Our rack servers have 3.5-inch drive bays in front, and customers now fit 2.5-inch disks and solid-state drives as well.
We need one hot-swap drive tray for these bays, with an adapter for the smaller drives.

1. Volume: 100,000 a year. Price aim: 6 US dollars, with the screws for the 2.5-inch drive.
2. Drives: SFF-8301, 26.1 mm high, and SFF-8201, up to 15 mm high. Both connectors must come to the same place.
3. Bay: walls 107 mm apart; pitch 26.5 to 27 mm, without shelves. Guides 1.5 mm deep, from 25 mm behind the left wall's front, hold the tray between the drive's base level and 21.5 mm above it.
4. Left wall: 1 mm thick, with a window 3 mm behind its front, 15 mm long, 2.5 to 11 mm above the base, and 4 mm free depth. The right wall starts level with the window's front edge. The drive's connector end comes 166.5 mm behind that edge.
5. Swap: server running, one hand, no tools. The connector takes 50 N to mate or part. The hand gives 20 N at most; the tray moves the drive over the last 4 mm both ways and stays locked.
6. Unlocking: one finger, 12 N at most.
7. Whatever the hand pulls bears 25 N in its direction of motion, also at the end of its travel.
8. The tray stands at most 12 mm ahead of the left wall.
9. Two backplane LEDs must show in front. They sit 1 mm behind the connector end, 52.3 mm right of centre, 12 and 18 mm above the base.
10. Earth contacts to the chassis floor or the tray below: at most 10 mm apart, touching before the connector. The chassis roof has its own.
11. Cooling: 9 W drive, 15 °C air rise, room air 5 to 40 °C.
12. Mass with adapter, without drive: 250 g at most.
13. No rattle; 300 swaps. Any plastic to UL 94 V-0.

---

**What the bay and the connector ask**

I draw the tray upside down: the drive's base lies at z = 26, and the bay's left wall is on the near side (-y). The drive's connector end is at x = 147, so the window's front edge comes at x = -19.5 and the left wall's front at x = -22.5.

The connector needs 50 N. Earth contacts and guides add drag, so I size the latch for 60 N. The hand may give 20 N, which calls for a ratio of at least 3 before friction.

Beside a 101.6 mm drive, a 107 mm bay leaves 2.7 mm a side. On the right, the light from the LEDs must pass through that gap too.

**Choices that settle the layout**

| Question | Taken | Alternative | Why it loses |
| --- | --- | --- | --- |
| Moving the connector | Lever whose heel pulls in the window | Push home to a catch | The hand would give 60 N, not 20 |
| Sides | 0.6 sheet rails | Moulded rails, 1.5 thick | 1.5 plus a 1.5 light pipe is 3.0; there is 2.7 |
| Small drive | Pan screwed into the same frame | A second, narrower tray | Second frame die and stock item, against the price aim |
| Earthing | Separate 0.1 spring strip | Fingers cut from the 0.6 plate | Bending stress grows with thickness: six times as high |
| Lights | Passive light pipe | LEDs in the front | The tray would need its own connector |

**One frame for two drives**

The frame is one stamping: two front plates, a vented wall and two rails. The rails stand 101.9 apart, 0.3 more than the large drive. Their out-turned edges measure 106.6 across and 21.2 in height, so they run in the guides with 0.4 and 0.3 of play.

Two tongues in each rail stand about 0.25 outside the edges and take up the side play. Pressed back by that much over about 9.5 mm, a tongue sees 3Etδ/2L² = 3 × 193,000 × 0.6 × 0.25 / (2 × 9.5²) = 480 MPa. Annealed stainless would take a set, so I order half-hard 301 strip; the program lists the nearest grade, 304.

Both drive sizes have their connector equally far from the base and from one side. The small drive therefore lies against the far rail, with its base and connector end where the large drive's would be. Two M3 screws go through that rail and two through tabs of the pan. The tabs stand 70.15 from the rail for a drive 69.85 wide. The pan uses the large drive's 6-32 holes, so the frame needs no extra ones for it. Its flanges bear on the rails, and none of its own three screws has to draw a gap shut.

Mass sets the sheet. The pan at 0.8 is about 110 g, the frame at 0.6 about 60 g and the rest about 30 g: 200 g. With both sheets at 1.0 it would be about 267 g, over the limit.

**Drawing in and pushing out**

The lever turns on a 2 mm pin, 5 mm inside the bay's wall. When it is open at 82 degrees, its shoulder meets the wall's front with the tray 5 mm short of home. As it shuts, the heel enters the window and draws the tray over those 5 mm. On opening, the shoulder pushes the tray out by the same 5 mm.

At 4 mm from home the lever stands at about 45 degrees. The heel then moves the tray 6.5 mm per radian and the thumb moves 73 mm, a ratio of 11. The thumb gives 60/11, or about 5 N, before friction. On opening, the shoulder begins at about 12 mm per radian, and the hand gives 60 × 12/73 = 10 N.

While the connector mates, the heel's load presses the bezel against the frame's wall. Parting, and drawing the tray out by the lever, pull on the bezel's screws.

A 25 N push at the tip against the open stop gives 25 × 77 = 1,900 Nmm. The heel meets its stop about 5.2 mm from the pin, so the pin carries 1,925/5.2 + 25, or about 395 N. Taken as a beam over the 6.7 mm slot, it bends with 395 × 6.7/8 = 330 Nmm, or 420 MPa. That is above the yield of soft stainless, so the pins are hardened.

**Keeping it shut**

With 60 N on the heel, the lever's barb pulls on the button's hook with 60 × 6/78 = 4.6 N. The middle of their contact lies 0.6 to one side of the button's pin, so a square face would tend to turn the hook off. I lean the face 5 degrees, which moves the pull to the holding side.

The hook overlaps the barb by 2 mm. It lets go at about 10 degrees and clears by 0.8 at the 15 degree stop. The barb's long edge turns the button aside on shutting, so the user need not press it. A torsion spring then swings the unlatched lever out for the hand.

The finger pushes the button to one side of its pin. In the middle of the face, 5.2 mm out, it gives about 9 N, or 47 Nmm. On the inner 5 mm the arm is 3.4 mm at most, so a full face would ask 47/3.4 = 14 N or more there, over the 12 N allowed. I therefore set the inner half back by 2.5 mm. In the middle of the outer half, 8.6 mm out, the finger gives 47/8.6 = 5.5 N before friction.

**Earth, light and air**

Nine fingers at 10 mm would just meet the spacing. I use eleven at 8.1. They stand 1.4 proud and are pressed 0.4 to 0.9 in the bay, or 0.3 less if the tray rides up in its guides. Over a span of 13.4 mm, 1 mm of travel gives 6Etδ/L² = 645 MPa, and flush gives 920 MPa, just under hard 301's yield of about 965. The sum lets both ends turn, which the welded root can't: there the stress can be up to 1.7 times as high, over the yield when flush. The fingers must therefore be made longer or thinner, and their stress worked out anew.

The light pipe's two bars run outside the far rail, 1.5 thick in the 1.95 left there. They jog inward to two round ends in the bezel.

At a 15 °C rise, 9 W needs 9/(1.2 × 1.005 × 15) = 0.5 l/s. The bezel's 30 vents have about 670 mm² in all, so air enters at 0.75 m/s.

**Materials and processes at 100,000 a year**

| Piece | Material | Process | What it asks of the shape |
| --- | --- | --- | --- |
| Frame | Half-hard stainless 301, 0.6 | Progressive die | One thickness, inside radius 0.6 except at the clips (drawn 0.05, which would crack half-hard strip; to be enlarged), shallow forms |
| Finger strip | Spring steel 301, 0.1 | Fine progressive die | Bend radii of 0.8 and more |
| Pan | Galvanised DX51D, 0.8 | Progressive die, tapped in the die | Collars for threads, windows round tabs |
| Bezel | PC-ABS V0 | Injection mould, front to rear | 0.6 degree draft; slides for pin and ear holes |
| Lever | PC V0 | Injection mould, along its pin | Hub cored from below; slide for the channel |
| Button | PC-ABS V0 | Injection mould, along its pin | Hollow open to one side |
| Light pipe | PC V0, clear | Polished injection mould | Gentle jog, gate away from the end faces |
| Springs | Spring steel 301 wire | Coiled | 0.55 and 0.6 wire |

Bought parts are two identical 2 × 24 dowel pins to ISO 8734 (longer than the 20 at which its usual range for 2 mm ends), three 6-32 pan screws, two 3 × 8 tapping screws, one M3 side screw with a locking patch, and four loose M3 drive screws.

**Order of assembly**

1. Weld the finger strip under the frame's plate.
2. Slide the light pipe under the far rail's clips.
3. Put the button's spring on its peg in the bezel, then lever, torsion spring and button from a fixture, and press in both pins.
4. Slide the bezel between the frame's plates, which then shut the pins in. Drive two rear screws and one side screw.
5. Push the pan in between the rails and drive its three screws.

**Check against the brief**

| Need | Verdict |
| --- | --- |
| Price 6 dollars | Not costed. Served by one frame for both drives, shared screw holes, identical pins and no electronics |
| Drives, connector place | Met: both at x = 147, base z = 26 |
| Bay and guides | Met: 106.7 over the bezel and 106.6 over the rails, in 107; 21.2 in 21.5. Pitch open: at 26.5 the pan's tabs clear a large drive in the tray below by 0.3, which guide play can use up, so they must be shortened |
| Last 4 mm both ways | Met: 5 mm in, 5 mm out |
| Hand 20 N | To be tested: 5 N going in and 10 N coming out before friction, which can double them. That puts the way out at the limit itself: friction must be calculated, and the shoulder's arm shortened if need be |
| Stays locked | To be tested: 4.6 N on the hook |
| Unlocking 12 N | To be tested: about 4 N at the button's nose and 9 N in the middle of its face, before friction. The inner half is set back 2.5 mm; trials must show that a finger bears only on the outer half, as the inner 5 mm would take more than 12 N |
| 25 N at end of travel | Open: pin seats at 395/(2 × 2 × 2) = 49 MPa, too near PC-ABS's yield of about 55; they must be lengthened, then tested |
| 12 mm ahead of the wall | Met: 10.7 |
| LEDs | Position met, 1.5 mm from pipe to LED; brightness to be tested |
| Earth contacts | Met between the fingers: 8.1 apart. Open: the 13 mm at each side, and the stress at the fingers' roots, which must come down. Crests touch 9 mm before home, if the chassis floor starts level with the left wall's front |
| Cooling | To be tested with the server's fans. Room air at 40 °C needs 0.53 l/s, and only 0.4 to 0.9 is free above a large drive, so the pressure drop there has to be found first |
| 250 g | Met by estimate: 200 g |
| Rattle, 300 swaps | To be tested: with the tray centred between walls 107 apart, each tongue is pressed only 0.05, less than a stamping's scatter; the tongues must stand further out, with their stress recalculated |
| V-0 | Not shown yet: the grades chosen must be listed V-0 at the walls drawn, down to 1.0 in the light pipe's webs; the side screw's nylon patch to be confirmed |

Weak spots:

- The near rail hides the driver notches in the pan, so the screwdriver leans about 9 degrees at the tabs' screws.
- The pan's threads are 1.7 long, about two turns, and limit the torque to 0.5 Nm.
- The pan's far rear corner is free until a drive is fitted.
- The outermost earth fingers stand 13 mm from the bay's walls, and the narrow gaps beside the rails have only the tongues as sprung contacts. The buyer has yet to say whether the 10 mm limit holds there too.

design.py (build123d, millimetres) builds the pieces and their assembly, and ends with product, the parts list, where each made piece names the folder of its shop programs. Its other words: bodies: what moves as one, the first standing still; joins: how the copies of a body hold; joints: a tree, each at 0 in the pose drawn; after: joints that move first; holds_by: the pair that keeps a setting, or hand, or load; flexible: thin and springy; stops: copies that meet at the end of a range; springs: their two ends; order: each copy with the way it comes from, and how far; show: about six seconds of the product at work; beside: lies by the product; part_of: the larger machine; yearly: how many are made in a year; spec: the ratings, loads, sizes and flows of such a product; tools: tool points with their payload. Part 1 of 2:

FILE: design.py
"""3.5-inch hot-swap drive tray with a pan for a 2.5-inch drive, open side up. +x is the rear, -y the near (hinge) side."""
from math import cos, radians, sin, sqrt, tan

from build123d import *


# Drives, SFF-8301 (3.5 inch) and SFF-8201 (2.5 inch): base at z = HEIGHT, connector end at x = LENGTH
LENGTH, HEIGHT, DRIVE_W, SMALL_W, SMALL_H = 147, 26, 101.6, 69.85, 15
BIG_X, BIG_Z = [LENGTH - 28.5 - d for d in (101.6, 41.6, 0)], HEIGHT - 6.35
SMALL_X, SMALL_Z = [LENGTH - 90.6, LENGTH - 14], HEIGHT - 3
THREAD, THREAD_PITCH, HEAD_D, CONE, SCREW_L = 3.5, 0.794, 5.4, 120, 5  # 6-32 UNC with a thin countersunk head
M3, M3_PITCH, SMALL_HEAD_D, SMALL_SCREW_L = 3, 0.5, 4.7, 4  # the small drive's screws have the small, thin head of drive-tray screws
BIG_HOLE, BIG_SINK, SMALL_HOLE, SMALL_SINK = 4, 5.5, 3.3, 4.8  # coined, with no ring on the inner face

# Frame: plates and front wall
T, R = 0.6, 0.6  # sheet, inside bend radius
RAIL_IN = DRIVE_W / 2 + 0.15
WALL_X, PLATE_TIP, PLATE_CORNER, PLATE_R = -2.2, -25.3, -21.5, 2
PLATE_HALF, PLATE_BACK = RAIL_IN - R, WALL_X - R - T
FINGERS, FINGER_PITCH, WINDOW_W, WINDOW_X, WINDOW_R = 11, 8.1, 4.4, (-19.4, -5.6), 0.5
FINGER_Y = [(i - (FINGERS - 1) / 2) * FINGER_PITCH for i in range(FINGERS)]
SLOT_W, TOP_SLOT_Z, TOP_SLOT_R, UPPER_Z = 4.4, 23.2, 1.4, 18.9
UPPER_SPANS = [(-45, -38), (-32, -12), (-6, 8.3), (14.3, 28), (34, 45)]
LOWER_L, LOWER_PITCH, LOWER_Z = 21, 23, (12.8, 6)
LOWER_SPANS = [(i * LOWER_PITCH - LOWER_L / 2, i * LOWER_PITCH + LOWER_L / 2) for i in (-1.5, -0.5, 0.5, 1.5)]
WALL_SLOTS = [(*s, UPPER_Z) for s in UPPER_SPANS] + [(*s, z) for s in LOWER_SPANS for z in LOWER_Z]
BOSS_Y, SPARE_Y, BOSS_Z, WALL_HOLE = (-35, 11.3), (-9, 31), 21.2, 3.2
TENON_Z, TENON_W, TENON_PLAY = {-1: 11.5, 1: 20}, 3, 0.15  # each end of the wall has a tenon in a slot of the rail

# Frame: rails, by side (-1 near, 1 far)
RAIL_OUT, EDGE_OUT, RAIL_LOW = RAIL_IN + T, 53.3, 4.8
WEB_LOW, WEB_TOP = RAIL_LOW + R + T, HEIGHT - R - T
ROOT_X, FAR_NOSE, EDGE_START, EDGE_END = -12.4, -17.8, 0.8, 143.5
HEEL_NOTCH = (-6.6, 14.6, 23.4)  # rear, bottom, top
PIPE_NOTCH = 16
LAND, SLIT = 5.2, 0.8  # the far edge stays flat above the small drive's screws; relief slits
EAR_SCREW, EAR_COLLAR = (-8.9, 7.3), 0.8  # the collar is as high as its hole's metal gives
RIB_H, UPPER_RIB, LOWER_RIB, REAR_PAD = 0.3, (18.9, 21.1, 1), (8.9, 11.1, 1), (125.8, 140.9)
RIBS = {  # x from, x to, z from, z to, corner radius
    -1: [(-1.4, 11.4, 15.3, 22.8, 1.5), (*REAR_PAD, 9, 23.2, 1.5), (-0.5, 18.3, *LOWER_RIB), (43.7, 83.4, *LOWER_RIB),
         (23.6, 70.5, *UPPER_RIB), (82.8, 112.7, *UPPER_RIB)],
    1: [(42, 53.2, *UPPER_RIB), (59.1, 70.5, *UPPER_RIB), (*REAR_PAD, 16.1, 19.6, 1.5)]}
TONGUE_X, TONGUE_Z = (28.1, 97), {-1: 11.7, 1: 18.7}
HORSESHOE_R, HORSESHOE_W, HORSESHOE_L, HORSESHOE_LEAN = 3.7, 1.7, 10, 6
TONGUE_ROOT, TONGUE_CREASE, TONGUE_RISE = 9.3, 1.2, 14.5  # two bends behind the tip's centre, and the slope each side of the crest
CLIPS = [(15, 3), (70.3, 3), (127.2, 2), (139.2, 2)]  # clips for the light pipe: x, width
CLIP_L, CLIP_Z, CLIP_H = 6.5, 9.3, 1.6  # inside the turned edges
CLIP_TIP, CLIP_GRIP = CLIP_L / 2 - CLIP_H * (sqrt(2) - 1), 1.9  # from a clip's middle to its tip, and how far it covers the pipe's web

# Finger strip
STRIP_T, STRIP_R, STRIP_HALF, STRIP_X, WELD_PAD = 0.1, 0.8, 49, (-6, -3.4), 4  # thin enough to spring back from flush
FINGER_W, NECK_W, FINGER_TIP_W = 4, 3.2, 1.4
ARCH_X, ARCH_ANGLE, ARCH_R, FINGER_END = (-19.3, -7.7), 33, 9, -20.8

# Pan
PAN_HALF = RAIL_IN  # both flanges bear on the rails, which spring by what the two widths scatter; no screw draws across a gap
PAN_T, PAN_R, PAN_X, PAN_TOP, FLOOR_Z = 0.8, 0.8, (-0.8, LENGTH - 0.2), HEIGHT - 0.5, HEIGHT - SMALL_H - 0.4
PAN_CORNER, FAR_FLANGE_END, FLOOR_EDGE, PAN_RELIEF, PAN_COLLAR, DRIVER_NOTCH = 2, 45.1, 50.6, 1, 0.9, 7
PAN_SCREWS = [(BIG_X[0], -1), (BIG_X[2], -1), (BIG_X[0], 1)]
TAB_Y, TAB_W, TAB_TOP, TAB_WINDOW = PAN_HALF - SMALL_W - 0.3, 10, HEIGHT + 0.1, (13, -3.2)  # window: width, far edge
STOP_X, STOP_Y, STOP_W, STOP_TOP, STOP_WINDOW = 46.1, 19.1, 19.5, 20.2, (23.4, 59)  # window: width, rear edge
PIP_D, PIP_H, PIP_Z = 1.2, 0.5, 13.7

# Bezel
DRAFT, NOSE_X, BACK_X, WALL, EDGE_R = 0.6, -33.2, -12.7, 1.5, 0.5
LEAN = tan(radians(DRAFT))
NEAR_Y, FAR_Y, FAR_STEP = -53.5, 54.3, -20
FRONT = [(-28.2, NEAR_Y), (-31.9, -38), (-33, -23), (-31, 0), (-28.2, FAR_Y)]
SLOT_Z, SLOT_H, SLOT_END, SLOT_LEAD = 19.7, 6.7, -22, 0.5  # the slot runs out at the far side, as deep as its end; its mouth is chamfered
VENTS, VENT_PITCH, VENT_Y, VENT_Z, VENT = 15, 6.25, -2.75, (5, 11.2), (5.1, 4.8, 1.6)
LED_Y, LED_Z, LED_D = 50.4, (4.4, 10.4), 3
EAR_Y, EAR_END, EAR_TOP, EAR_SINK, EAR_DISH, EAR_HOLE = -53.2, -1.9, 14.9, 7.4, 0.45, 3.4  # a shallow dish round the screw's seat
GRILLE, LED_SEAT, ROOM_Y, ROOM_Z, FINGER_BED = 2.2, -24.5, (-51, 44.4), (2.3, 13.9), 24.7
BOX_BACK, BOX_Y, TAIL_RIB = -4.1, (20, 44.3), -8  # inside of the button's housing, and the front of the rib that stops its tail
BACK_WALL_END, HEEL_STOP = 17, (-12.2, -9.5)
BOSS_D, BOSS_HOLE = 6.2, 2.5
TAPPER_D, TAPPER_PITCH, TAPPER_L, TAPPER_HEAD = 3, 1.06, 8, (5.5, 2)  # JIS B 1122; its head clears a 3.5-inch drive
PIN_D, PIN_L, PIN_PLAY, PIN_GRIP = 2, 24, 0.15, 0.02  # ISO 8734, through the whole bezel and shut in by the frame's plates
PIN_LUG = 2.5 * PIN_D  # from the button's pin to the edges of its lug
PIN_TOPS = (HEIGHT - T - 0.1, FINGER_BED - 0.1)  # the lever's pin and the button's are pressed flush with the bezel

# Lever
LEVER_PIVOT, LEVER_H, LEVER_OPEN, HEEL_BACK = (-17, -48.5), 6.4, 82, 4.2
HUB_FRONT, HUB_BACK, HUB_END, HUB_ROOM = 4.7, 5.5, -37.8, 4  # from the pin to the hub's sides; end and depth of its pockets
LEVER_Z, LEVER_BACK, BACK_SLOPE, LEVER_TIP, HEEL = SLOT_Z - LEVER_H / 2, -22.5, 35, 28.2, (-19.5, -56)
SHOULDER = [(-40, -45), (-25.6, -45.5, 1), (-25.6, -49.1, 0.6), (-23.6, -49.1, 2), (-21.2, -48.1)]  # its hollow flank pushes the bay's front squarely
STOP_PLAY = 0.1  # at the rib that stops the shut lever; under the thumb its tip gives 0.15 more, so the hook drops in
CHANNEL_END, LIP_T = 14, 2
LIP = [(-27, 18), (-27, LEVER_TIP), (-28.7, LEVER_TIP), (-30.6, 30.6, 0.3), (-30.2, 25, 8), (-28.4, 18)]
BARB_T, BARB_Y, BARB_NOSE, BARB_LEAD = 3.2, (20.8, 30.6), (-6.3, 25.6), (4, 0.8)  # lead: length and rise of the nose's taper, above and below
BARB_STEP, BARB_MARK, UNDERCUT = (LEVER_H - BARB_T) / 2, (-17, 23.6), tan(radians(5))  # the catching face leans so that the lever's pull holds the hook in

# Button
BUTTON_FACE = [(-31.8, 42.2, 0.5), (-33.2, 41, 0.5), (-30.9, 37, 3), (-30.7, 35.6, 0.5), (-28.2, 34.4, 1), (-28.2, LEVER_TIP + 0.4, 0.5)]  # the inner half is set back, as a push there has too short an arm
BUTTON_PIVOT, BUTTON_HUB, BUTTON_TURN, CATCH = (-12, 30.2), 2.2, 15, 2  # its pin ends under a bar of the top plate
TAIL_Y = BUTTON_PIVOT[1] + BUTTON_HUB + 1
FLANK_Y = 43.5  # beside the spring's pocket; abreast of the pin the flank swings clear of the housing

# Springs
COIL_R, COIL_WIRE, COIL_PITCH, COIL_TURNS, LEG, LEG_ANGLE = 2.95, 0.55, 0.58, 5, 10, 105
COIL_ANGLE, COIL_Z = 360 * COIL_TURNS + 270 - LEG_ANGLE, LEVER_Z + COIL_WIRE / 2
SPRING_D, SPRING_WIRE, SPRING_Y, SPRING_Z, SPRING_SEAT = 4.8, 0.6, 39.8, 19, -14.6
SPRING_L = BOX_BACK - SPRING_SEAT

# Light pipe
BAR, BAR_Z, JOG_X, PIPE_X = (1.5, 2.2), (8.1, 14), (-21, -12.6), (-27.7, LENGTH - 0.5)
BAR_Y = RAIL_OUT + BAR[0] / 2

UP, DOWN = (Align.CENTER, Align.CENTER, Align.MIN), (Align.CENTER, Align.CENTER, Align.MAX)


def outline(corners):
    """A face through corners (u, v) or (u, v, radius)."""
    with BuildSketch() as face:
        Polygon(*[c[:2] for c in corners], align=None)
        for u, v, radius in (c for c in corners if len(c) == 3):
            fillet(face.vertices().sort_by_distance((u, v, 0))[0], radius)
    return face.sketch


def span(u0, u1, v0, v1, radius=None):
    """The corners of a rectangle."""
    return [(u, v, radius) if radius else (u, v) for u, v in ((u0, v0), (u1, v0), (u1, v1), (u0, v1))]


def turned(point, pivot, angle):
    """A point in plan, turned about a pivot."""
    return tuple(Vector(pivot) + (Vector(point) - Vector(pivot)).rotate(Axis.Z, angle))[:2]


def across(y):
    """The plane at that y, drawn in x and z; it faces -y."""
    return Plane.XZ.offset(-y)


def about(pivot, z=0):
    """The plane on which a piece that turns about pivot is drawn in the tray's own x and y."""
    return Plane((-pivot[0], -pivot[1], z))


def through(sketch):
    """A sketch extruded right through the tray."""
    return extrude(sketch, LENGTH, both=True, mode=Mode.PRIVATE)


def drafted(plane, sketch, height, angle=DRAFT):
    """A sketch extruded from plane, with walls that lean in by angle."""
    solids = []
    for face in sketch.faces():
        prism = Solid.extrude(face, (0, 0, height))
        walls = [f for f in prism.faces() if abs(f.normal_at().Z) < 0.5]
        solids.append(plane * prism.draft(walls, Plane.XY, angle))
    return solids


def bent(points, thickness, radius):
    """The section of a sheet whose middle line runs through points."""
    with BuildSketch() as section:
        with BuildLine():
            FilletPolyline(*points, radius=radius + thickness / 2)
        trace(line_width=thickness)
    return section.sketch


def emboss(plane, root, height, thickness):
    """Presses a form with 45 degree walls out of the sheet's face at plane."""
    add(drafted(plane, root, height, 45))
    add(drafted(plane.offset(-thickness), root, height, 45), mode=Mode.SUBTRACT)


def sink_depth(diameter, hole):
    return (diameter - hole) / 2 / tan(radians(CONE / 2))


def plate_plan(gap=0):
    """The frame's top and bottom plates, with their bowed front edge."""
    half, corner = PLATE_HALF + gap, PLATE_CORNER - gap
    with BuildSketch() as plan:
        with BuildLine():
            ThreePointArc((corner, -half), (PLATE_TIP - gap, 0), (corner, half))
            Polyline((corner, half), (0, half), (0, -half), (corner, -half))
        make_face()
        fillet(plan.vertices().group_by(Axis.X)[0], PLATE_R + gap)
    return plan.sketch


def finger_window(y):
    return span(*WINDOW_X, y - WINDOW_W / 2, y + WINDOW_W / 2, WINDOW_R)


def rail_web(side):
    """The corners of a rail's flat web, in x and z."""
    rear = [(ROOT_X, R + T), (PLATE_BACK, R + T), (0, WEB_LOW, 0.5), (LENGTH, WEB_LOW), (LENGTH, WEB_TOP, 3)]
    if side < 0:
        x, low, top = HEEL_NOTCH
        return rear + [(ROOT_X, WEB_TOP), (ROOT_X, top), (x, top, 0.5), (x, low, 0.5), (ROOT_X, low, 1)]
    half = [(LAND / 2 + SLIT, WEB_TOP), (LAND / 2 + SLIT, WEB_TOP - T / 2), (LAND / 2, WEB_TOP - T / 2), (LAND / 2, HEIGHT, 0.4)]
    lands = [(x + way * c[0], *c[1:]) for x in reversed(SMALL_X) for way in (1, -1) for c in half[::way]]
    return rear + lands + [(FAR_NOSE, WEB_TOP), (FAR_NOSE, PIPE_NOTCH, 1), (ROOT_X, PIPE_NOTCH, 0.5)]


def rail_edges(side):
    """A rail's out-turned edges: x from, x to, and 1 at the top or -1 at the bottom."""
    ends = [ROOT_X] if side < 0 else [FAR_NOSE] + [x + way * (LAND / 2 + SLIT) for x in SMALL_X for way in (-1, 1)]
    return [(EDGE_START, LENGTH, -1)] + [(a, b, 1) for a, b in zip(ends[::2], ends[1::2] + [EDGE_END])]


def tenon(side):
    """The corners of the front wall's tenon, in y and z."""
    return span(*sorted((side * PLATE_HALF, side * RAIL_OUT)), TENON_Z[side] - TENON_W / 2, TENON_Z[side] + TENON_W / 2)


def tenon_slot(side):
    """The corners of its slot in the rail, in x and z; it is longer, as the rail swings up over the tenon."""
    half = TENON_W / 2 + 2 * TENON_PLAY
    return span(WALL_X - T - TENON_PLAY / 2, WALL_X + TENON_PLAY / 2, TENON_Z[side] - half, TENON_Z[side] + half, 0.3)


def horseshoe():
    """The slot round a tongue, about the centre of the tongue's tip."""
    with BuildSketch() as slot:
        with BuildLine(mode=Mode.PRIVATE) as path:
            tip = CenterArc((0, 0), HORSESHOE_R, 90 - HORSESHOE_LEAN, 180 + 2 * HORSESHOE_LEAN)
            PolarLine(tip @ 0, HORSESHOE_L, -HORSESHOE_LEAN)
            PolarLine(tip @ 1, HORSESHOE_L, HORSESHOE_LEAN)
        SlotArc(path.wire(), HORSESHOE_W)
    return slot.sketch


def make_frame():
    wall, low, top = WALL_X - T / 2, T / 2, HEIGHT - T / 2  # middle lines of the sheet
    tongue = (outline(span(-HORSESHOE_R, TONGUE_ROOT + 0.3, -HORSESHOE_R, HORSESHOE_R)) - horseshoe()).faces().sort_by(SortBy.AREA)[-1]
    rise, run, nose = radians(TONGUE_RISE), TONGUE_ROOT - TONGUE_CREASE, TONGUE_CREASE + HORSESHOE_R
    crest = Vector(TONGUE_ROOT - run * cos(rise), run * sin(rise))
    tongue_line = [(HORSESHOE_L, 0), (TONGUE_ROOT, 0), tuple(crest)[:2], (crest.X - nose * cos(rise), crest.Y - nose * sin(rise))]
    bent_tongue = tongue - (outline(span(-HORSESHOE_R, 0, -HORSESHOE_R, HORSESHOE_R)) - Pos((run + nose) * (1 - cos(rise)), 0) * tongue)
    with BuildPart() as frame:
        # bottom plate, vented front wall, and top plate with the fingers' windows
        extrude(across(0) * bent([(PLATE_TIP, low), (wall, low), (wall, top), (PLATE_TIP, top)], T, R), PLATE_HALF, both=True)
        extrude(plate_plan(), HEIGHT, mode=Mode.INTERSECT)
        with BuildSketch(Plane.XY.offset(HEIGHT)):
            add([outline(finger_window(y)) for y in FINGER_Y])
        extrude(amount=-T, mode=Mode.SUBTRACT)
        with BuildSketch(Plane.YZ.offset(PLATE_BACK)):
            for y0, y1, z in WALL_SLOTS:
                with Locations(((y0 + y1) / 2, z)):
                    SlotOverall(y1 - y0, SLOT_W)
            add([outline(span(*s, TOP_SLOT_Z, HEIGHT + TOP_SLOT_R, TOP_SLOT_R)) for s in UPPER_SPANS])
            with Locations(*[(y, BOSS_Z) for y in BOSS_Y + SPARE_Y]):
                Circle(WALL_HOLE / 2)
        extrude(amount=R + T, mode=Mode.SUBTRACT)

        for side in (-1, 1):
            # rail: web, the bend at its root, and its edges
            mid = side * (RAIL_IN + T / 2)
            with BuildSketch(across(mid)):
                add(outline(rail_web(side)))
                with Locations(*[(x, TONGUE_Z[side]) for x in TONGUE_X]):
                    add(horseshoe(), mode=Mode.SUBTRACT)
                add(outline(tenon_slot(side)), mode=Mode.SUBTRACT)
            extrude(amount=T / 2, both=True)
            extrude(Plane.YZ.offset(wall) * outline(tenon(side)), T / 2, both=True)
            root = bent([(side * (PLATE_HALF - 1), low), (mid, low), (mid, R + T + 0.01)], T, R)
            extrude(Plane.YZ.offset(ROOT_X) * root, PLATE_BACK - ROOT_X, dir=(1, 0, 0))
            for x0, x1, way in rail_edges(side):
                z = top if way > 0 else RAIL_LOW + T / 2
                edge = bent([(mid, z - way * (R + T / 2 + 0.01)), (mid, z), (side * EDGE_OUT, z)], T, R)
                extrude(Plane.YZ.offset(x0) * edge, x1 - x0, dir=(1, 0, 0))

            # spring tongues: their crests stand 0.3 outside the turned edges, which keep the bay from pressing them further
            for x in TONGUE_X:
                place = across(mid) * Pos(x, TONGUE_Z[side])
                extrude(place * tongue, T, both=True, mode=Mode.SUBTRACT)
                add(extrude(place * bent_tongue, 3, both=True, mode=Mode.PRIVATE) & through(bent([(x + u, mid + side * v) for u, v in tongue_line], T, R)))

            # ribs, pads and countersunk drive holes
            outer = Plane((0, side * RAIL_OUT, 0), x_dir=(1, 0, 0), z_dir=(0, side, 0))
            for x0, x1, z0, z1, radius in RIBS[side]:
                emboss(outer, outline(span(x0, x1, -side * z0, -side * z1, radius)), RIB_H, T)
            with Locations(*[outer * Pos(x, -side * BIG_Z) for x in BIG_X]):
                CounterSinkHole(BIG_HOLE / 2, BIG_SINK / 2, T, CONE)

        # far rail: holes for the small drive, and lanced clips for the light pipe
        with Locations(*[outer * Pos(x, -SMALL_Z) for x in SMALL_X]):
            CounterSinkHole(SMALL_HOLE / 2, SMALL_SINK / 2, T, CONE)
        for x, width in CLIPS:
            root = x + CLIP_L / 2
            extrude(across(mid) * outline(span(root - CLIP_L, root, CLIP_Z, CLIP_Z + width)), T, both=True, mode=Mode.SUBTRACT)
            line = [(root + 1, mid), (root, mid), (root - CLIP_H, mid + CLIP_H), (x - CLIP_TIP, mid + CLIP_H)]
            extrude(Plane.XY.offset(CLIP_Z) * bent(line, T, 0.05), width, dir=(0, 0, 1))

        # near rail: tapped collar for the bezel's side screw
        with Locations(across(-RAIL_OUT) * Pos(EAR_SCREW)):
            Cylinder((M3 + T) / 2, T + EAR_COLLAR, align=DOWN)
            Hole(M3 / 2, T + EAR_COLLAR)
    return frame.part


def finger_line():
    """The middle line of a finger in x and z, from the spine to the tip, before its corners are rounded."""
    z, (front, rear) = HEIGHT - T - STRIP_T / 2, ARCH_X
    return [(STRIP_X[1], z), (rear, z), ((front + rear) / 2, z + (rear - front) / 2 * tan(radians(ARCH_ANGLE))), (front, z), (FINGER_END, z)]

def finger_plan():
    """The finger strip in plan: a spine with a weld pad at each end, and the fingers."""
    (front, rear), (tip, root) = STRIP_X, ARCH_X
    half = [(rear, NECK_W / 2), (root + 0.8, NECK_W / 2, 0.3), (root + 0.2, FINGER_W / 2, 0.3), (tip + 1.8, FINGER_W / 2, 1), (FINGER_END, FINGER_TIP_W / 2, 0.3)]
    with BuildSketch() as plan:
        add(outline(span(front, rear, -STRIP_HALF, STRIP_HALF)))
        with Locations(*[(0, y) for y in FINGER_Y]):
            add(outline(half + [(c[0], -c[1], *c[2:]) for c in reversed(half)]))
        with Locations(*[(rear - WELD_PAD / 2, side * (STRIP_HALF - WELD_PAD / 2)) for side in (-1, 1)]):
            Rectangle(WELD_PAD, WELD_PAD)
    return plan.sketch


def make_finger_strip():
    with BuildPart() as strip:
        with BuildSketch(Plane.XZ):
            with BuildLine():
                FilletPolyline(*finger_line(), radius=[r + STRIP_T / 2 for r in (STRIP_R, ARCH_R, STRIP_R)])
            trace(line_width=STRIP_T)
        extrude(amount=STRIP_HALF, both=True)
        add(through(finger_plan()), mode=Mode.INTERSECT)
    return strip.part

def pan_floor():
    """The pan's floor between the bends of its flanges."""
    (x0, x1), bend, relief = PAN_X, PAN_HALF - PAN_R - PAN_T, FAR_FLANGE_END + PAN_RELIEF
    return outline([(x0, -bend), (x1, -bend), (x1, FLOOR_EDGE, 1), (relief, FLOOR_EDGE, 0.5), (relief, bend - PAN_T, 0.4),
                    (FAR_FLANGE_END, bend - PAN_T, 0.4), (FAR_FLANGE_END, bend), (x0, bend)])


def pan_windows():
    """The windows that the two drive tabs and the stop leave in the floor."""
    back, radius = PAN_R + 1.5 * PAN_T, 0.7
    return [outline(span(x - TAB_WINDOW[0] / 2, x + TAB_WINDOW[0] / 2, TAB_Y - back, TAB_WINDOW[1], radius)) for x in SMALL_X] + \
        [outline(span(STOP_X - back, STOP_WINDOW[1], STOP_Y - STOP_WINDOW[0] / 2, STOP_Y + STOP_WINDOW[0] / 2, radius))]


def upright(u0, u1, top, notches=()):
    """The face of a flange or tab of the pan, with notches for the screwdriver."""
    half = DRIVER_NOTCH / 2
    with BuildSketch() as face:
        add(outline([(u0, 0), (u1, 0), (u1, top, PAN_CORNER), (u0, top, PAN_CORNER)]))
        for u in notches:
            add(outline(span(u - half, u + half, SMALL_Z - half, top + half, half - 0.5)), mode=Mode.SUBTRACT)
    return face.sketch


def fold_up(face, section_plane, outer, way):
    """Bends a face up from the pan's floor, which lies toward `way`, so that its outer side stands at `outer`."""
    mid, z = outer + way * PAN_T / 2, FLOOR_Z - PAN_T / 2
    section = bent([(mid + way * (PAN_R + 2 * PAN_T), z), (mid, z), (mid, HEIGHT + 1)], PAN_T, PAN_R)
    add(through(section_plane * section) & through(face))


def make_pan():
    with BuildSketch() as pip:
        Circle(PIP_D / 2 + PIP_H)
    with BuildPart() as pan:
        with BuildSketch(Plane.XY.offset(FLOOR_Z)):
            add(pan_floor())
            add(pan_windows(), mode=Mode.SUBTRACT)
        extrude(amount=-PAN_T)

        # flanges with their tapped collars
        fold_up(Plane.XZ * upright(*PAN_X, PAN_TOP, SMALL_X), Plane.YZ, -PAN_HALF, 1)
        fold_up(Plane.XZ * upright(PAN_X[0], FAR_FLANGE_END, PAN_TOP), Plane.YZ, PAN_HALF, -1)
        with Locations(*[Plane((x, side * PAN_HALF, BIG_Z), z_dir=(0, side, 0)) for x, side in PAN_SCREWS]):
            Cylinder((THREAD + PAN_T) / 2, PAN_T + PAN_COLLAR, align=DOWN)
            Hole(THREAD / 2, PAN_T + PAN_COLLAR)

        # stop and tabs for the small drive
        fold_up(Plane.YZ * upright(STOP_Y - STOP_W / 2, STOP_Y + STOP_W / 2, STOP_TOP), Plane.XZ, STOP_X, -1)
        emboss(Plane((STOP_X - PAN_T, STOP_Y, PIP_Z), z_dir=(-1, 0, 0)), pip.sketch, PIP_H, PAN_T)
        for x in SMALL_X:
            fold_up(Plane.XZ * upright(x - TAB_W / 2, x + TAB_W / 2, TAB_TOP), Plane.YZ, TAB_Y, -1)
            emboss(Plane(across(TAB_Y - PAN_T) * Pos(x, PIP_Z)), pip.sketch, PIP_H, PAN_T)
            with Locations(across(TAB_Y - PAN_T) * Pos(x, SMALL_Z)):
                CounterSinkHole(SMALL_HOLE / 2, SMALL_SINK / 2, PAN_T, CONE)
    return pan.part


def front_plan():
    """All that lies behind the S-curved front, which bezel and lever share."""
    with BuildSketch() as plan:
        with BuildLine():
            nose = ThreePointArc(*FRONT[:3])
            bow = TangentArc(FRONT[2:4], tangent=nose % 1)
            TangentArc(FRONT[3:], tangent=bow % 1)
            Polyline(FRONT[-1], (0, FAR_Y + FRONT[-1][0] * LEAN), (0, NEAR_Y - FRONT[0][0] * LEAN), FRONT[0])
        make_face()
        for corner, radius in ((FRONT[0], 3.5), (FRONT[-1], 1.5)):
            fillet(plan.vertices().sort_by_distance((*corner, 0))[0], radius)
    return plan.sketch


def rearward(corners, x0, x1):
    """A part of the bezel, drawn in y and z at x0, that narrows on its way to x1."""
    return drafted(Plane.YZ.offset(x0), outline(corners), x1 - x0)[0]


def core_out(corners, x):
    """Cuts a room, drawn in y and z at its floor x, that widens toward the rear."""
    add(drafted(Plane.YZ.offset(x), outline(corners), -x, -DRAFT), mode=Mode.SUBTRACT)


def behind_front(corners, wall):
    """A room, drawn in y and z, that widens toward the rear and leaves a wall along the curved front."""
    return drafted(Plane.YZ.offset(NOSE_X), outline(corners), -NOSE_X, -DRAFT)[0] & through(offset(front_plan(), -wall, mode=Mode.PRIVATE) + outline(span(SLOT_END, 1, NEAR_Y, FAR_Y)))


def bezel_body():
    """The bezel before its vents, its slot and its holes are cut."""
    seat, bed, floor, (pin_x, pin_y) = WALL_X - T, FINGER_BED - 0.1, ROOM_Z[1] + 0.3, BUTTON_PIVOT
    with BuildPart() as bezel:
        add(rearward(span(NEAR_Y - 1, FAR_Y + 1, 0, HEIGHT), NOSE_X, BACK_X))
        add(through(front_plan()), mode=Mode.INTERSECT)
        bottom, *_, top = bezel.faces().sort_by(Axis.Z)
        fillet([e for e in bottom.edges() + top.edges() if e.center().X < BACK_X - 1], EDGE_R)

        # seats of the frame's plates and far rail, and the bed under the fingers
        front = PLATE_TIP - 1
        for z, way in ((T, -1), (HEIGHT - T, 1)):
            wedge = outline([(front, z), (0, z + way * front * LEAN), (0, z + way), (front, z + way)])
            add(through(Plane.XZ * wedge) & through(plate_plan(0.2)), mode=Mode.SUBTRACT)
        core_out(span(FINGER_Y[0] - 3, FINGER_Y[-1] + 3, FINGER_BED, HEIGHT + 2), FINGER_END - 1)
        core_out(span(EDGE_OUT, FAR_Y + 2, -2, HEIGHT + 2), FAR_STEP)

        # the far rail's nose lies inside a cheek that keeps it from splaying
        inner, cheek, outer, low, high = PLATE_HALF + 0.1, RAIL_OUT + 0.05, FAR_Y + 2, PIPE_NOTCH - 0.2, WEB_TOP - 0.2
        core_out([(inner, ROOM_Z[0]), (outer, ROOM_Z[0]), (outer, low), (cheek, low), (cheek, high), (outer, high), (outer, HEIGHT + 2), (inner, HEIGHT + 2)], FAR_NOSE - 0.2)

        # rooms behind the grille, round the light pipe and behind the slot's end
        add(behind_front(span(*ROOM_Y, *ROOM_Z, 1), GRILLE), mode=Mode.SUBTRACT)
        core_out(span(ROOM_Y[1] + WALL + 0.2, LED_Y + 1.8, *ROOM_Z, 1), LED_SEAT)
        core_out(span(BOX_Y[1] + WALL + 0.3, cheek - 0.1, low - 0.2, high - 1, 1), SLOT_END + WALL)

        # ear for the side screw, and the guard under the light pipe
        add(rearward(span(EAR_Y, -RAIL_OUT, 0.2, EAR_TOP), BACK_X, EAR_END) & through(Plane.XZ * outline(span(NOSE_X, EAR_END, 0.2, EAR_TOP, 1.8))))
        add(rearward(span(RAIL_OUT + 0.1, EDGE_OUT - 0.1, 0.2, ROOM_Z[0] - 0.1), BACK_X, WALL_X))

        # housing of the button, lug for its pin, block of the heel's stop, and the screw bosses
        add(rearward(span(BOX_Y[0], BOX_Y[1] + WALL, floor, bed), BACK_X, seat - 0.2))
        add(rearward(span(pin_y - PIN_LUG, pin_y + PIN_LUG, T + 0.2, ROOM_Z[0] - 0.3), BACK_X, pin_x + PIN_LUG))
        add(rearward(span(-PLATE_HALF, LEVER_PIVOT[1] + 8, floor, bed), BACK_X, HEEL_STOP[1]))
        for start, diameter, depth, mode in ((BACK_X, BOSS_D, seat - BACK_X, Mode.ADD), (seat, BOSS_HOLE, -TAPPER_L - 1, Mode.SUBTRACT)):
            with BuildSketch(Plane.YZ.offset(start)), Locations(*[(y, BOSS_Z) for y in BOSS_Y]):
                Circle(diameter / 2)
            extrude(amount=depth, taper=DRAFT, mode=mode)
    return bezel.part


def vents():
    """The bezel's vents, which widen toward the rear."""
    with BuildPart() as cut:
        with BuildSketch(Plane.YZ.offset(NOSE_X)):
            with Locations(*[(VENT_Y, z) for z in VENT_Z]), GridLocations(VENT_PITCH, 0, VENTS, 1):
                RectangleRounded(*VENT)
        extrude(amount=LED_SEAT - NOSE_X, taper=-DRAFT)
    return cut.part


def led_holes():
    """The two holes for the light pipe, as they are cut from the front."""
    mouth = FRONT[-1][0] - 0.3
    with BuildPart() as cut:
        with Locations(*[Plane((mouth, LED_Y, z), z_dir=(-1, 0, 0)) for z in LED_Z]):
            CounterSinkHole(LED_D / 2 + 0.1, LED_D / 2 + 1.2, LED_SEAT - mouth, 90, mode=Mode.ADD)
    return cut.part


def lever_slot():
    """The room for lever and button, as it is cut from the front. Its back holds their stops and spring seats."""
    (x, y), (box_near, box_far), rib = LEVER_PIVOT, BOX_Y, BOSS_Y[1]
    wall_x, rib_x = x + COIL_R + COIL_WIRE / 2, LEVER_BACK + STOP_PLAY
    low, high = SLOT_H / 2, SLOT_H / 2 + (BOX_BACK - NOSE_X) * LEAN
    heel = [(u, y + (HEEL_BACK - (u - x) * cos(radians(LEVER_OPEN))) / sin(radians(LEVER_OPEN))) for u in reversed(HEEL_STOP)]
    plan = [(NOSE_X, NEAR_Y - 2), (BACK_X, NEAR_Y), (BACK_X, -PLATE_HALF - 0.2), (HEEL_STOP[1], -PLATE_HALF), *heel, (wall_x, y + HUB_BACK + 0.5),
            (wall_x, rib - 0.7), (rib_x, rib - 0.55), (rib_x, rib + 0.55), (wall_x, rib + 0.7),
            (wall_x, BACK_WALL_END), (BACK_X, BACK_WALL_END + 0.2), (BACK_X, box_near - 0.6), (BOX_BACK, box_near),
            (BOX_BACK, TAIL_Y - 0.02), (TAIL_RIB, TAIL_Y + 0.03), (TAIL_RIB, TAIL_Y + WALL - 0.1), (BOX_BACK, TAIL_Y + WALL),
            (BOX_BACK, box_far - 0.15), (SLOT_END, box_far + 0.05), (SLOT_END, FAR_Y + 1), (NOSE_X, FAR_Y + 2)]
    with BuildPart() as slot:
        add(through(Plane.XZ * outline([(BOX_BACK, SLOT_Z - low), (BOX_BACK, SLOT_Z + low), (NOSE_X, SLOT_Z + high), (NOSE_X, SLOT_Z - high)])))
        add(through(outline(plan)), mode=Mode.INTERSECT)
        with Locations(Plane((BOX_BACK, SPRING_Y, SPRING_Z), z_dir=(-1, 0, 0))):  # peg that grips the button's spring
            Cone(SPRING_D / 2 - SPRING_WIRE, 1.3, 2.5, align=UP, mode=Mode.SUBTRACT)

        # chamfers of the mouth, along floor and roof
        with BuildPart(mode=Mode.PRIVATE) as lead:
            add(drafted(Plane.XY.offset(SLOT_Z - high - SLOT_LEAD), outline(span(NOSE_X, FRONT[0][0] + 1.5, SHOULDER[0][1], ROOM_Y[1] + 6)), 2 * SLOT_LEAD, -DRAFT))
            add(drafted(Plane.XY.offset(SLOT_Z - high - SLOT_LEAD - 0.1), offset(front_plan(), 0.1, mode=Mode.PRIVATE), 2.5 * SLOT_LEAD, 45), mode=Mode.SUBTRACT)
        add([lead.part, lead.part.mirror(Plane.XY.offset(SLOT_Z))])
    return slot.part


def ear_seat():
    """The side screw's hole, its seat, and the dish round it."""
    hole, head, sink, deep = EAR_HOLE / 2, HEAD_D / 2, EAR_SINK / 2, RAIL_OUT + EAR_Y - 0.2
    half = outline([(0, 0), (0, deep), (hole, deep), (hole, -EAR_DISH - sink_depth(HEAD_D, EAR_HOLE)), (head, -EAR_DISH), (sink, 0)])
    return across(EAR_Y) * Pos(EAR_SCREW) * revolve(Plane.XZ * half, Axis.Z, mode=Mode.PRIVATE)


def make_bezel():
    with BuildPart() as bezel:
        add(bezel_body())
        add([vents(), led_holes(), lever_slot(), ear_seat()], mode=Mode.SUBTRACT)
        with Locations(LEVER_PIVOT, BUTTON_PIVOT):
            Hole((PIN_D - PIN_GRIP) / 2)
    return bezel.part


def lever_arm():
    """The lever in plan, from its hub to its tip."""
    (x, y), slope = LEVER_PIVOT, radians(BACK_SLOPE)
    corner = y + HUB_BACK * tan(slope / 2)
    waist = corner + (x + HUB_BACK - LEVER_BACK) / tan(slope)
    with BuildSketch() as plan:
        add(outline([(x + HEEL_BACK, y - 3.2), (x + HUB_BACK, y - 1.2, 3), (x + HUB_BACK, corner, 4), (LEVER_BACK, waist, 35), (LEVER_BACK, LEVER_TIP),
                     (SHOULDER[0][0], LEVER_TIP), *SHOULDER]))
        add(front_plan(), mode=Mode.INTERSECT)
        fillet(plan.vertices().sort_by_distance((-30, -45, 0))[0], 3.5)
    return plan.sketch


def lever_body():
    """The lever before it is cored out."""
    (x, y), (heel_x, heel_y), (near, far), (nose_x, nose_y) = LEVER_PIVOT, HEEL, BARB_Y, BARB_NOSE
    with BuildSketch() as plan:
        add(lever_arm())
        add(outline([(heel_x, heel_y, 0.6), (x + HEEL_BACK, heel_y, 1.4), (x + HEEL_BACK, y), (heel_x, y)]))
        with Locations(LEVER_PIVOT):
            Circle(HUB_FRONT)
        for notch, radius in (((x - HUB_FRONT, y, 0), 0.6), ((heel_x, y - HUB_FRONT, 0), 1)):
            fillet(plan.vertices().sort_by_distance(notch)[0], radius)
    with BuildPart() as body:
        add(drafted(about(LEVER_PIVOT), plan.sketch, LEVER_H))
        fillet(body.faces().sort_by(Axis.Z)[-1].edges(), 0.35)
        add(drafted(about(LEVER_PIVOT), outline(LIP), LIP_T))

        # barb: its long far edge turns the button aside, and its corner catches behind the button's hook
        with BuildSketch(about(LEVER_PIVOT, BARB_STEP)):
            add(outline([(LEVER_BACK - 1, near - 5), (LEVER_BACK, near - 5), (LEVER_BACK, near, 4), (nose_x + 1.3, near, 2.5), (nose_x, nose_y, 2.5),
                         (*catch_face(far), 0.2), catch_face(LEVER_TIP), (LEVER_BACK - 1, LEVER_TIP - 1)]))
        extrude(amount=BARB_T)
        add(barb_lead().mirror(Plane.XY.offset(LEVER_H / 2)), mode=Mode.SUBTRACT)
        with Locations(about(LEVER_PIVOT, BARB_STEP + BARB_T) * Pos(BARB_MARK)):
            Hole(1, 0.1)
    return body.part


def catch_face(y):
    """The point at y of the face on which barb and hook meet."""
    return LEVER_BACK - (y - LEVER_TIP) * UNDERCUT, y


def barb_lead():
    """What the taper takes from the underside of the barb's nose."""
    (length, rise), end = BARB_LEAD, BARB_NOSE[0] + 1
    wedge = outline([(end - length, BARB_STEP), (end, BARB_STEP), (end, BARB_STEP + rise)])
    return about(LEVER_PIVOT).location * extrude(across(BARB_Y[1]) * wedge, BARB_Y[1] - BARB_Y[0] + 1, dir=(0, -1, 0), mode=Mode.PRIVATE)


def lever_channel():
    """The channel along the arm's back."""
    return about(LEVER_PIVOT).location * behind_front(span(HUB_END + WALL, CHANNEL_END, BARB_STEP, LEVER_H - BARB_STEP, 0.5), WALL)


def make_lever():
    leg_face, arbor, leg = COIL_R + COIL_WIRE / 2, COIL_R - COIL_WIRE / 2 - 0.15, Rot(0, 0, LEG_ANGLE)
    with BuildSketch() as pockets:  # in the hub, each side of the rib that the spring's leg bears on, and in the tip
        add(lever_arm())
        offset(amount=-WALL)
        add(outline(span(NOSE_X, 0, HUB_END, CHANNEL_END + WALL)), mode=Mode.SUBTRACT)
        with Locations(LEVER_PIVOT):
            Circle(leg_face + 1.8, mode=Mode.SUBTRACT)
            add(leg * outline(span(-LEG, 2 * LEG, leg_face - 0.1, leg_face + 1.2)), mode=Mode.SUBTRACT)
        offset(amount=-0.6)
        offset(amount=0.6)
    with BuildSketch() as coil_room:  # round an arbor
        Circle(leg_face + 0.4)
        add(leg * outline(span(0, LEG + 0.4, leg_face - 1.3, leg_face, 0.3)))
        add(about(LEVER_PIVOT) * pockets.sketch)
        Circle(arbor, mode=Mode.SUBTRACT)
    with BuildSketch() as leg_room:  # for the leg that stays on the bezel
        add(outline(span(0, LEG, -leg_face - 0.2, LEG)))
        Circle(COIL_R, mode=Mode.SUBTRACT)
    with BuildPart() as lever:
        add(lever_body())
        add([barb_lead(), lever_channel(), *drafted(Plane.XY, coil_room.sketch, HUB_ROOM)], mode=Mode.SUBTRACT)
        add(drafted(Plane.XY, leg_room.sketch, 2 * COIL_WIRE), mode=Mode.SUBTRACT)
        with Locations((0, 0, LEVER_H)):
            CounterSinkHole((PIN_D + PIN_PLAY) / 2, PIN_D / 2 + 0.3, LEVER_H, 90)
    return lever.part


def button_plan():
    """The button in plan. Hook."""
    (x, y), back = BUTTON_PIVOT, SPRING_SEAT + 2
    hook = [(*catch_face(BARB_Y[1] - CATCH), 0.2), catch_face(BARB_Y[1] + 0.6)]
    tail = [(x, y - BUTTON_HUB - 0.15, BUTTON_HUB), (BOX_BACK - 1, y - 0.3, 0.8), (BOX_BACK - 1, TAIL_Y, 0.5), (back, TAIL_Y, 1)]  # rests on the housing's rib
    stop = turned((SLOT_END + 1, BOX_Y[1] + 0.05), BUTTON_PIVOT, BUTTON_TURN)  # only the flank's front end meets the housing when pressed
    return outline(BUTTON_FACE + hook + tail + [(back, FLANK_Y, 0.5), (SPRING_SEAT, FLANK_Y, 2), (*stop, 2), (FRONT[-1][0], SPRING_Y - 0.3, 1)])


def button_body():
    """The button before it is cored out from below."""
    with BuildPart() as body:
        add(drafted(about(BUTTON_PIVOT), button_plan(), LEVER_H))
        fillet(body.faces().sort_by(Axis.Z)[-1].edges(), 0.15)
    return body.part


def make_button():
    plane, half = about(BUTTON_PIVOT), SPRING_D / 2 + 0.3
    seat = SPRING_SEAT - WALL
    hollow = outline([(-26.7, 30.2, 0.5), (-24.3, 30.2, 0.5), (-24.3, 33, 1), (seat - 0.4, 30.7, 0.5), (seat, 41.7, 0.5), (-24.3, 40.1, 1), (-27.8, 37.8, 1),
                      (-29.4, 38.6, 0.5), (-29.2, 36.6, 0.5), (-26.7, 35.4, 1)])
    with BuildPart() as button:
        add(button_body())
        # hollow and spring pocket
        add(drafted(plane, hollow, LEVER_H - WALL), mode=Mode.SUBTRACT)
        add(drafted(plane, outline(span(SPRING_SEAT, TAIL_RIB, SPRING_Y - half, SPRING_Y + half)), SPRING_Z - LEVER_Z + half), mode=Mode.SUBTRACT)
        with Locations((0, 0, LEVER_H)):
            CounterSinkHole((PIN_D + PIN_PLAY) / 2, PIN_D / 2 + 0.3, LEVER_H, 90)
    return button.part

def make_light_pipe():
    with BuildSketch() as bar:
        Rectangle(*BAR)
    with BuildPart() as pipe:
        for bar_z, led_z in zip(BAR_Z, LED_Z):
            stations = [(PIPE_X[1], BAR_Y, bar_z), (JOG_X[1], BAR_Y, bar_z), (JOG_X[0], LED_Y, led_z)]
            loft([Pos(p) * (Plane.YZ * bar.sketch) for p in stations], ruled=True)
            with BuildSketch(Plane.YZ.offset(JOG_X[0])), Locations((LED_Y, led_z)):
                Circle(LED_D / 2)
            extrude(amount=PIPE_X[0] - JOG_X[0])
        chamfer(pipe.edges().group_by(Axis.X)[0], 0.4)

        # at each clip a web with a ramp, under its springy tip only, a shoulder that stops at that tip, and a cheek that sets the pipe's height
        for x, width in CLIPS:
            tip, face, cheek = x - CLIP_TIP, RAIL_OUT + CLIP_H - T, CLIP_Z + width + 0.1
            front, shoulder, rear = tip - 1.5, tip - 0.3, tip + CLIP_GRIP
            web = outline([(front, RAIL_OUT), (rear, RAIL_OUT), (rear, face - 0.2), (rear - 0.5, face), (front, face)])
            extrude(Plane.XY.offset(BAR_Z[0]) * web, BAR_Z[1] - BAR_Z[0], dir=(0, 0, 1))
            seat = outline([(front, BAR_Z[0]), (shoulder, BAR_Z[0]), (shoulder, cheek), (rear - 0.8, cheek), (rear, cheek + 0.4), (rear, BAR_Z[1]), (front, BAR_Z[1])])
            extrude(across(RAIL_OUT) * seat, BAR[0], dir=(0, 1, 0))

        # web that bears on the bezel
        with BuildSketch(across(LED_Y)):
            add(outline(span(LED_SEAT + 0.1, LED_SEAT + 3, *LED_Z)))
        extrude(amount=0.7, both=True)
    return pipe.part


def make_lever_spring():
    with BuildPart() as spring:
        with BuildLine() as path:
            coil = Helix(COIL_PITCH, COIL_PITCH * COIL_ANGLE / 360, COIL_R, lefthand=True)
            Line((COIL_R, LEG, 0), coil @ 0)
            Line(coil @ 1, coil @ 1 + Vector(LEG, 0).rotate(Axis.Z, LEG_ANGLE))
        with BuildSketch(across(LEG)), Locations((COIL_R, 0)):
            Circle(COIL_WIRE / 2)
        sweep(path=path.wire())
    return spring.part


def make_button_spring():
    with BuildPart() as spring:
        with BuildSketch():
            Circle(SPRING_D / 2)
            Circle(SPRING_D / 2 - SPRING_WIRE, mode=Mode.SUBTRACT)
        extrude(amount=SPRING_L)
    return spring.part


def make_pivot_pin():
    with BuildPart() as pin:
        Cylinder(PIN_D / 2, PIN_L, align=UP)
        chamfer(pin.edges().filter_by(GeomType.CIRCLE), 0.3)
    return pin.part


def screw(half_section):
    """A screw with a cross recess; its half section starts at the middle of the head's top."""
    top = half_section[0][1]
    with BuildPart() as part:
        with BuildSketch(Plane.XZ):
            add(outline(half_section))
        revolve(axis=Axis.Z)
        for plane in (Plane.XZ, Plane.YZ):
            extrude(plane * outline([(-1.7, top), (-0.5, top - 1.5), (0.5, top - 1.5), (1.7, top)]), 0.35, both=True, mode=Mode.SUBTRACT)
    return part.part


def flat_screw(d, head_d, length):
    """A countersunk screw with a thin head."""
    return screw([(0, 0), (0, -length), (d / 2 - 0.4, -length), (d / 2, 0.4 - length), (d / 2, -sink_depth(head_d, d)), (head_d / 2, 0)])


def make_pan_screw():
    return flat_screw(THREAD, HEAD_D, SCREW_L)


def make_side_screw():
    return flat_screw(M3, HEAD_D, SCREW_L)


def make_drive_screw():
    return flat_screw(M3, SMALL_HEAD_D, SMALL_SCREW_L)


def make_bezel_screw():
    r, head_r, top = TAPPER_D / 2, TAPPER_HEAD[0] / 2, TAPPER_HEAD[1]
    return screw([(0, top), (0, -TAPPER_L), (r - 0.4, -TAPPER_L), (r, TAPPER_PITCH - TAPPER_L), (r, 0), (head_r, 0), (head_r, top - 1, 0.6), (head_r - 1, top, 1)])


if __name__ == "__main__":
    pan_screw, drive_screw, bezel_screw, pin = make_pan_screw(), make_drive_screw(), make_bezel_screw(), make_pivot_pin()
    assembly = Compound(children=[
        Location() * make_frame(),  # Frame-1
        Location() * make_finger_strip(),  # Finger strip-1
        Location() * make_pan(),  # Pan-1
        Location() * make_bezel(),  # Bezel-1
        Location() * make_light_pipe(),  # Light pipe-1
        Location((*LEVER_PIVOT, LEVER_Z)) * make_lever(),  # Lever-1
        Location((*LEVER_PIVOT, COIL_Z)) * make_lever_spring(),  # Lever spring-1
        Location((*BUTTON_PIVOT, LEVER_Z)) * make_button(),  # Button-1
        Location((SPRING_SEAT, SPRING_Y, SPRING_Z), (0, 90, 0)) * make_button_spring(),  # Button spring-1
        *[Location((*p, top - PIN_L)) * pin for p, top in zip((LEVER_PIVOT, BUTTON_PIVOT), PIN_TOPS)],  # Pivot pin
        *[Location((x, side * (RAIL_OUT - sink_depth(BIG_SINK, HEAD_D)), BIG_Z), (-90 * side, 0, 45)) * pan_screw for x, side in PAN_SCREWS],  # Pan screw
        Location((EAR_SCREW[0], EAR_Y + EAR_DISH, EAR_SCREW[1]), (90, 0, 0)) * make_side_screw(),  # Side screw-1
        *[Location((WALL_X, y, BOSS_Z), (0, 90, 0)) * bezel_screw for y in BOSS_Y],  # Bezel screw
        *[Location((SMALL_X[0] + 2 * i * SMALL_HEAD_D, FAR_Y + 2, 0), (180, 0, 0)) * drive_screw for i in range(4)],  # Drive screw
    ])


def thread(male, d, start, end):
    return {"male": male, "d": d, "pitch": {THREAD: THREAD_PITCH, M3: M3_PITCH}[d], "from": start, "to": end}


def bought_screw(name, d, head_d, length):
    return {"bought": name, "material": "steel", "finish": "nickel", "threads": [thread(True, d, [0, 0, -sink_depth(head_d, d)], [0, 0, -length])]}


DRIVE_SCREWS = [f"Drive screw-{n}" for n in range(1, 5)]
product = {
    "name": "3.5-inch hot-swap drive tray with 2.5-inch adapter",
    "yearly": 100000,
    "part_of": "rack server",
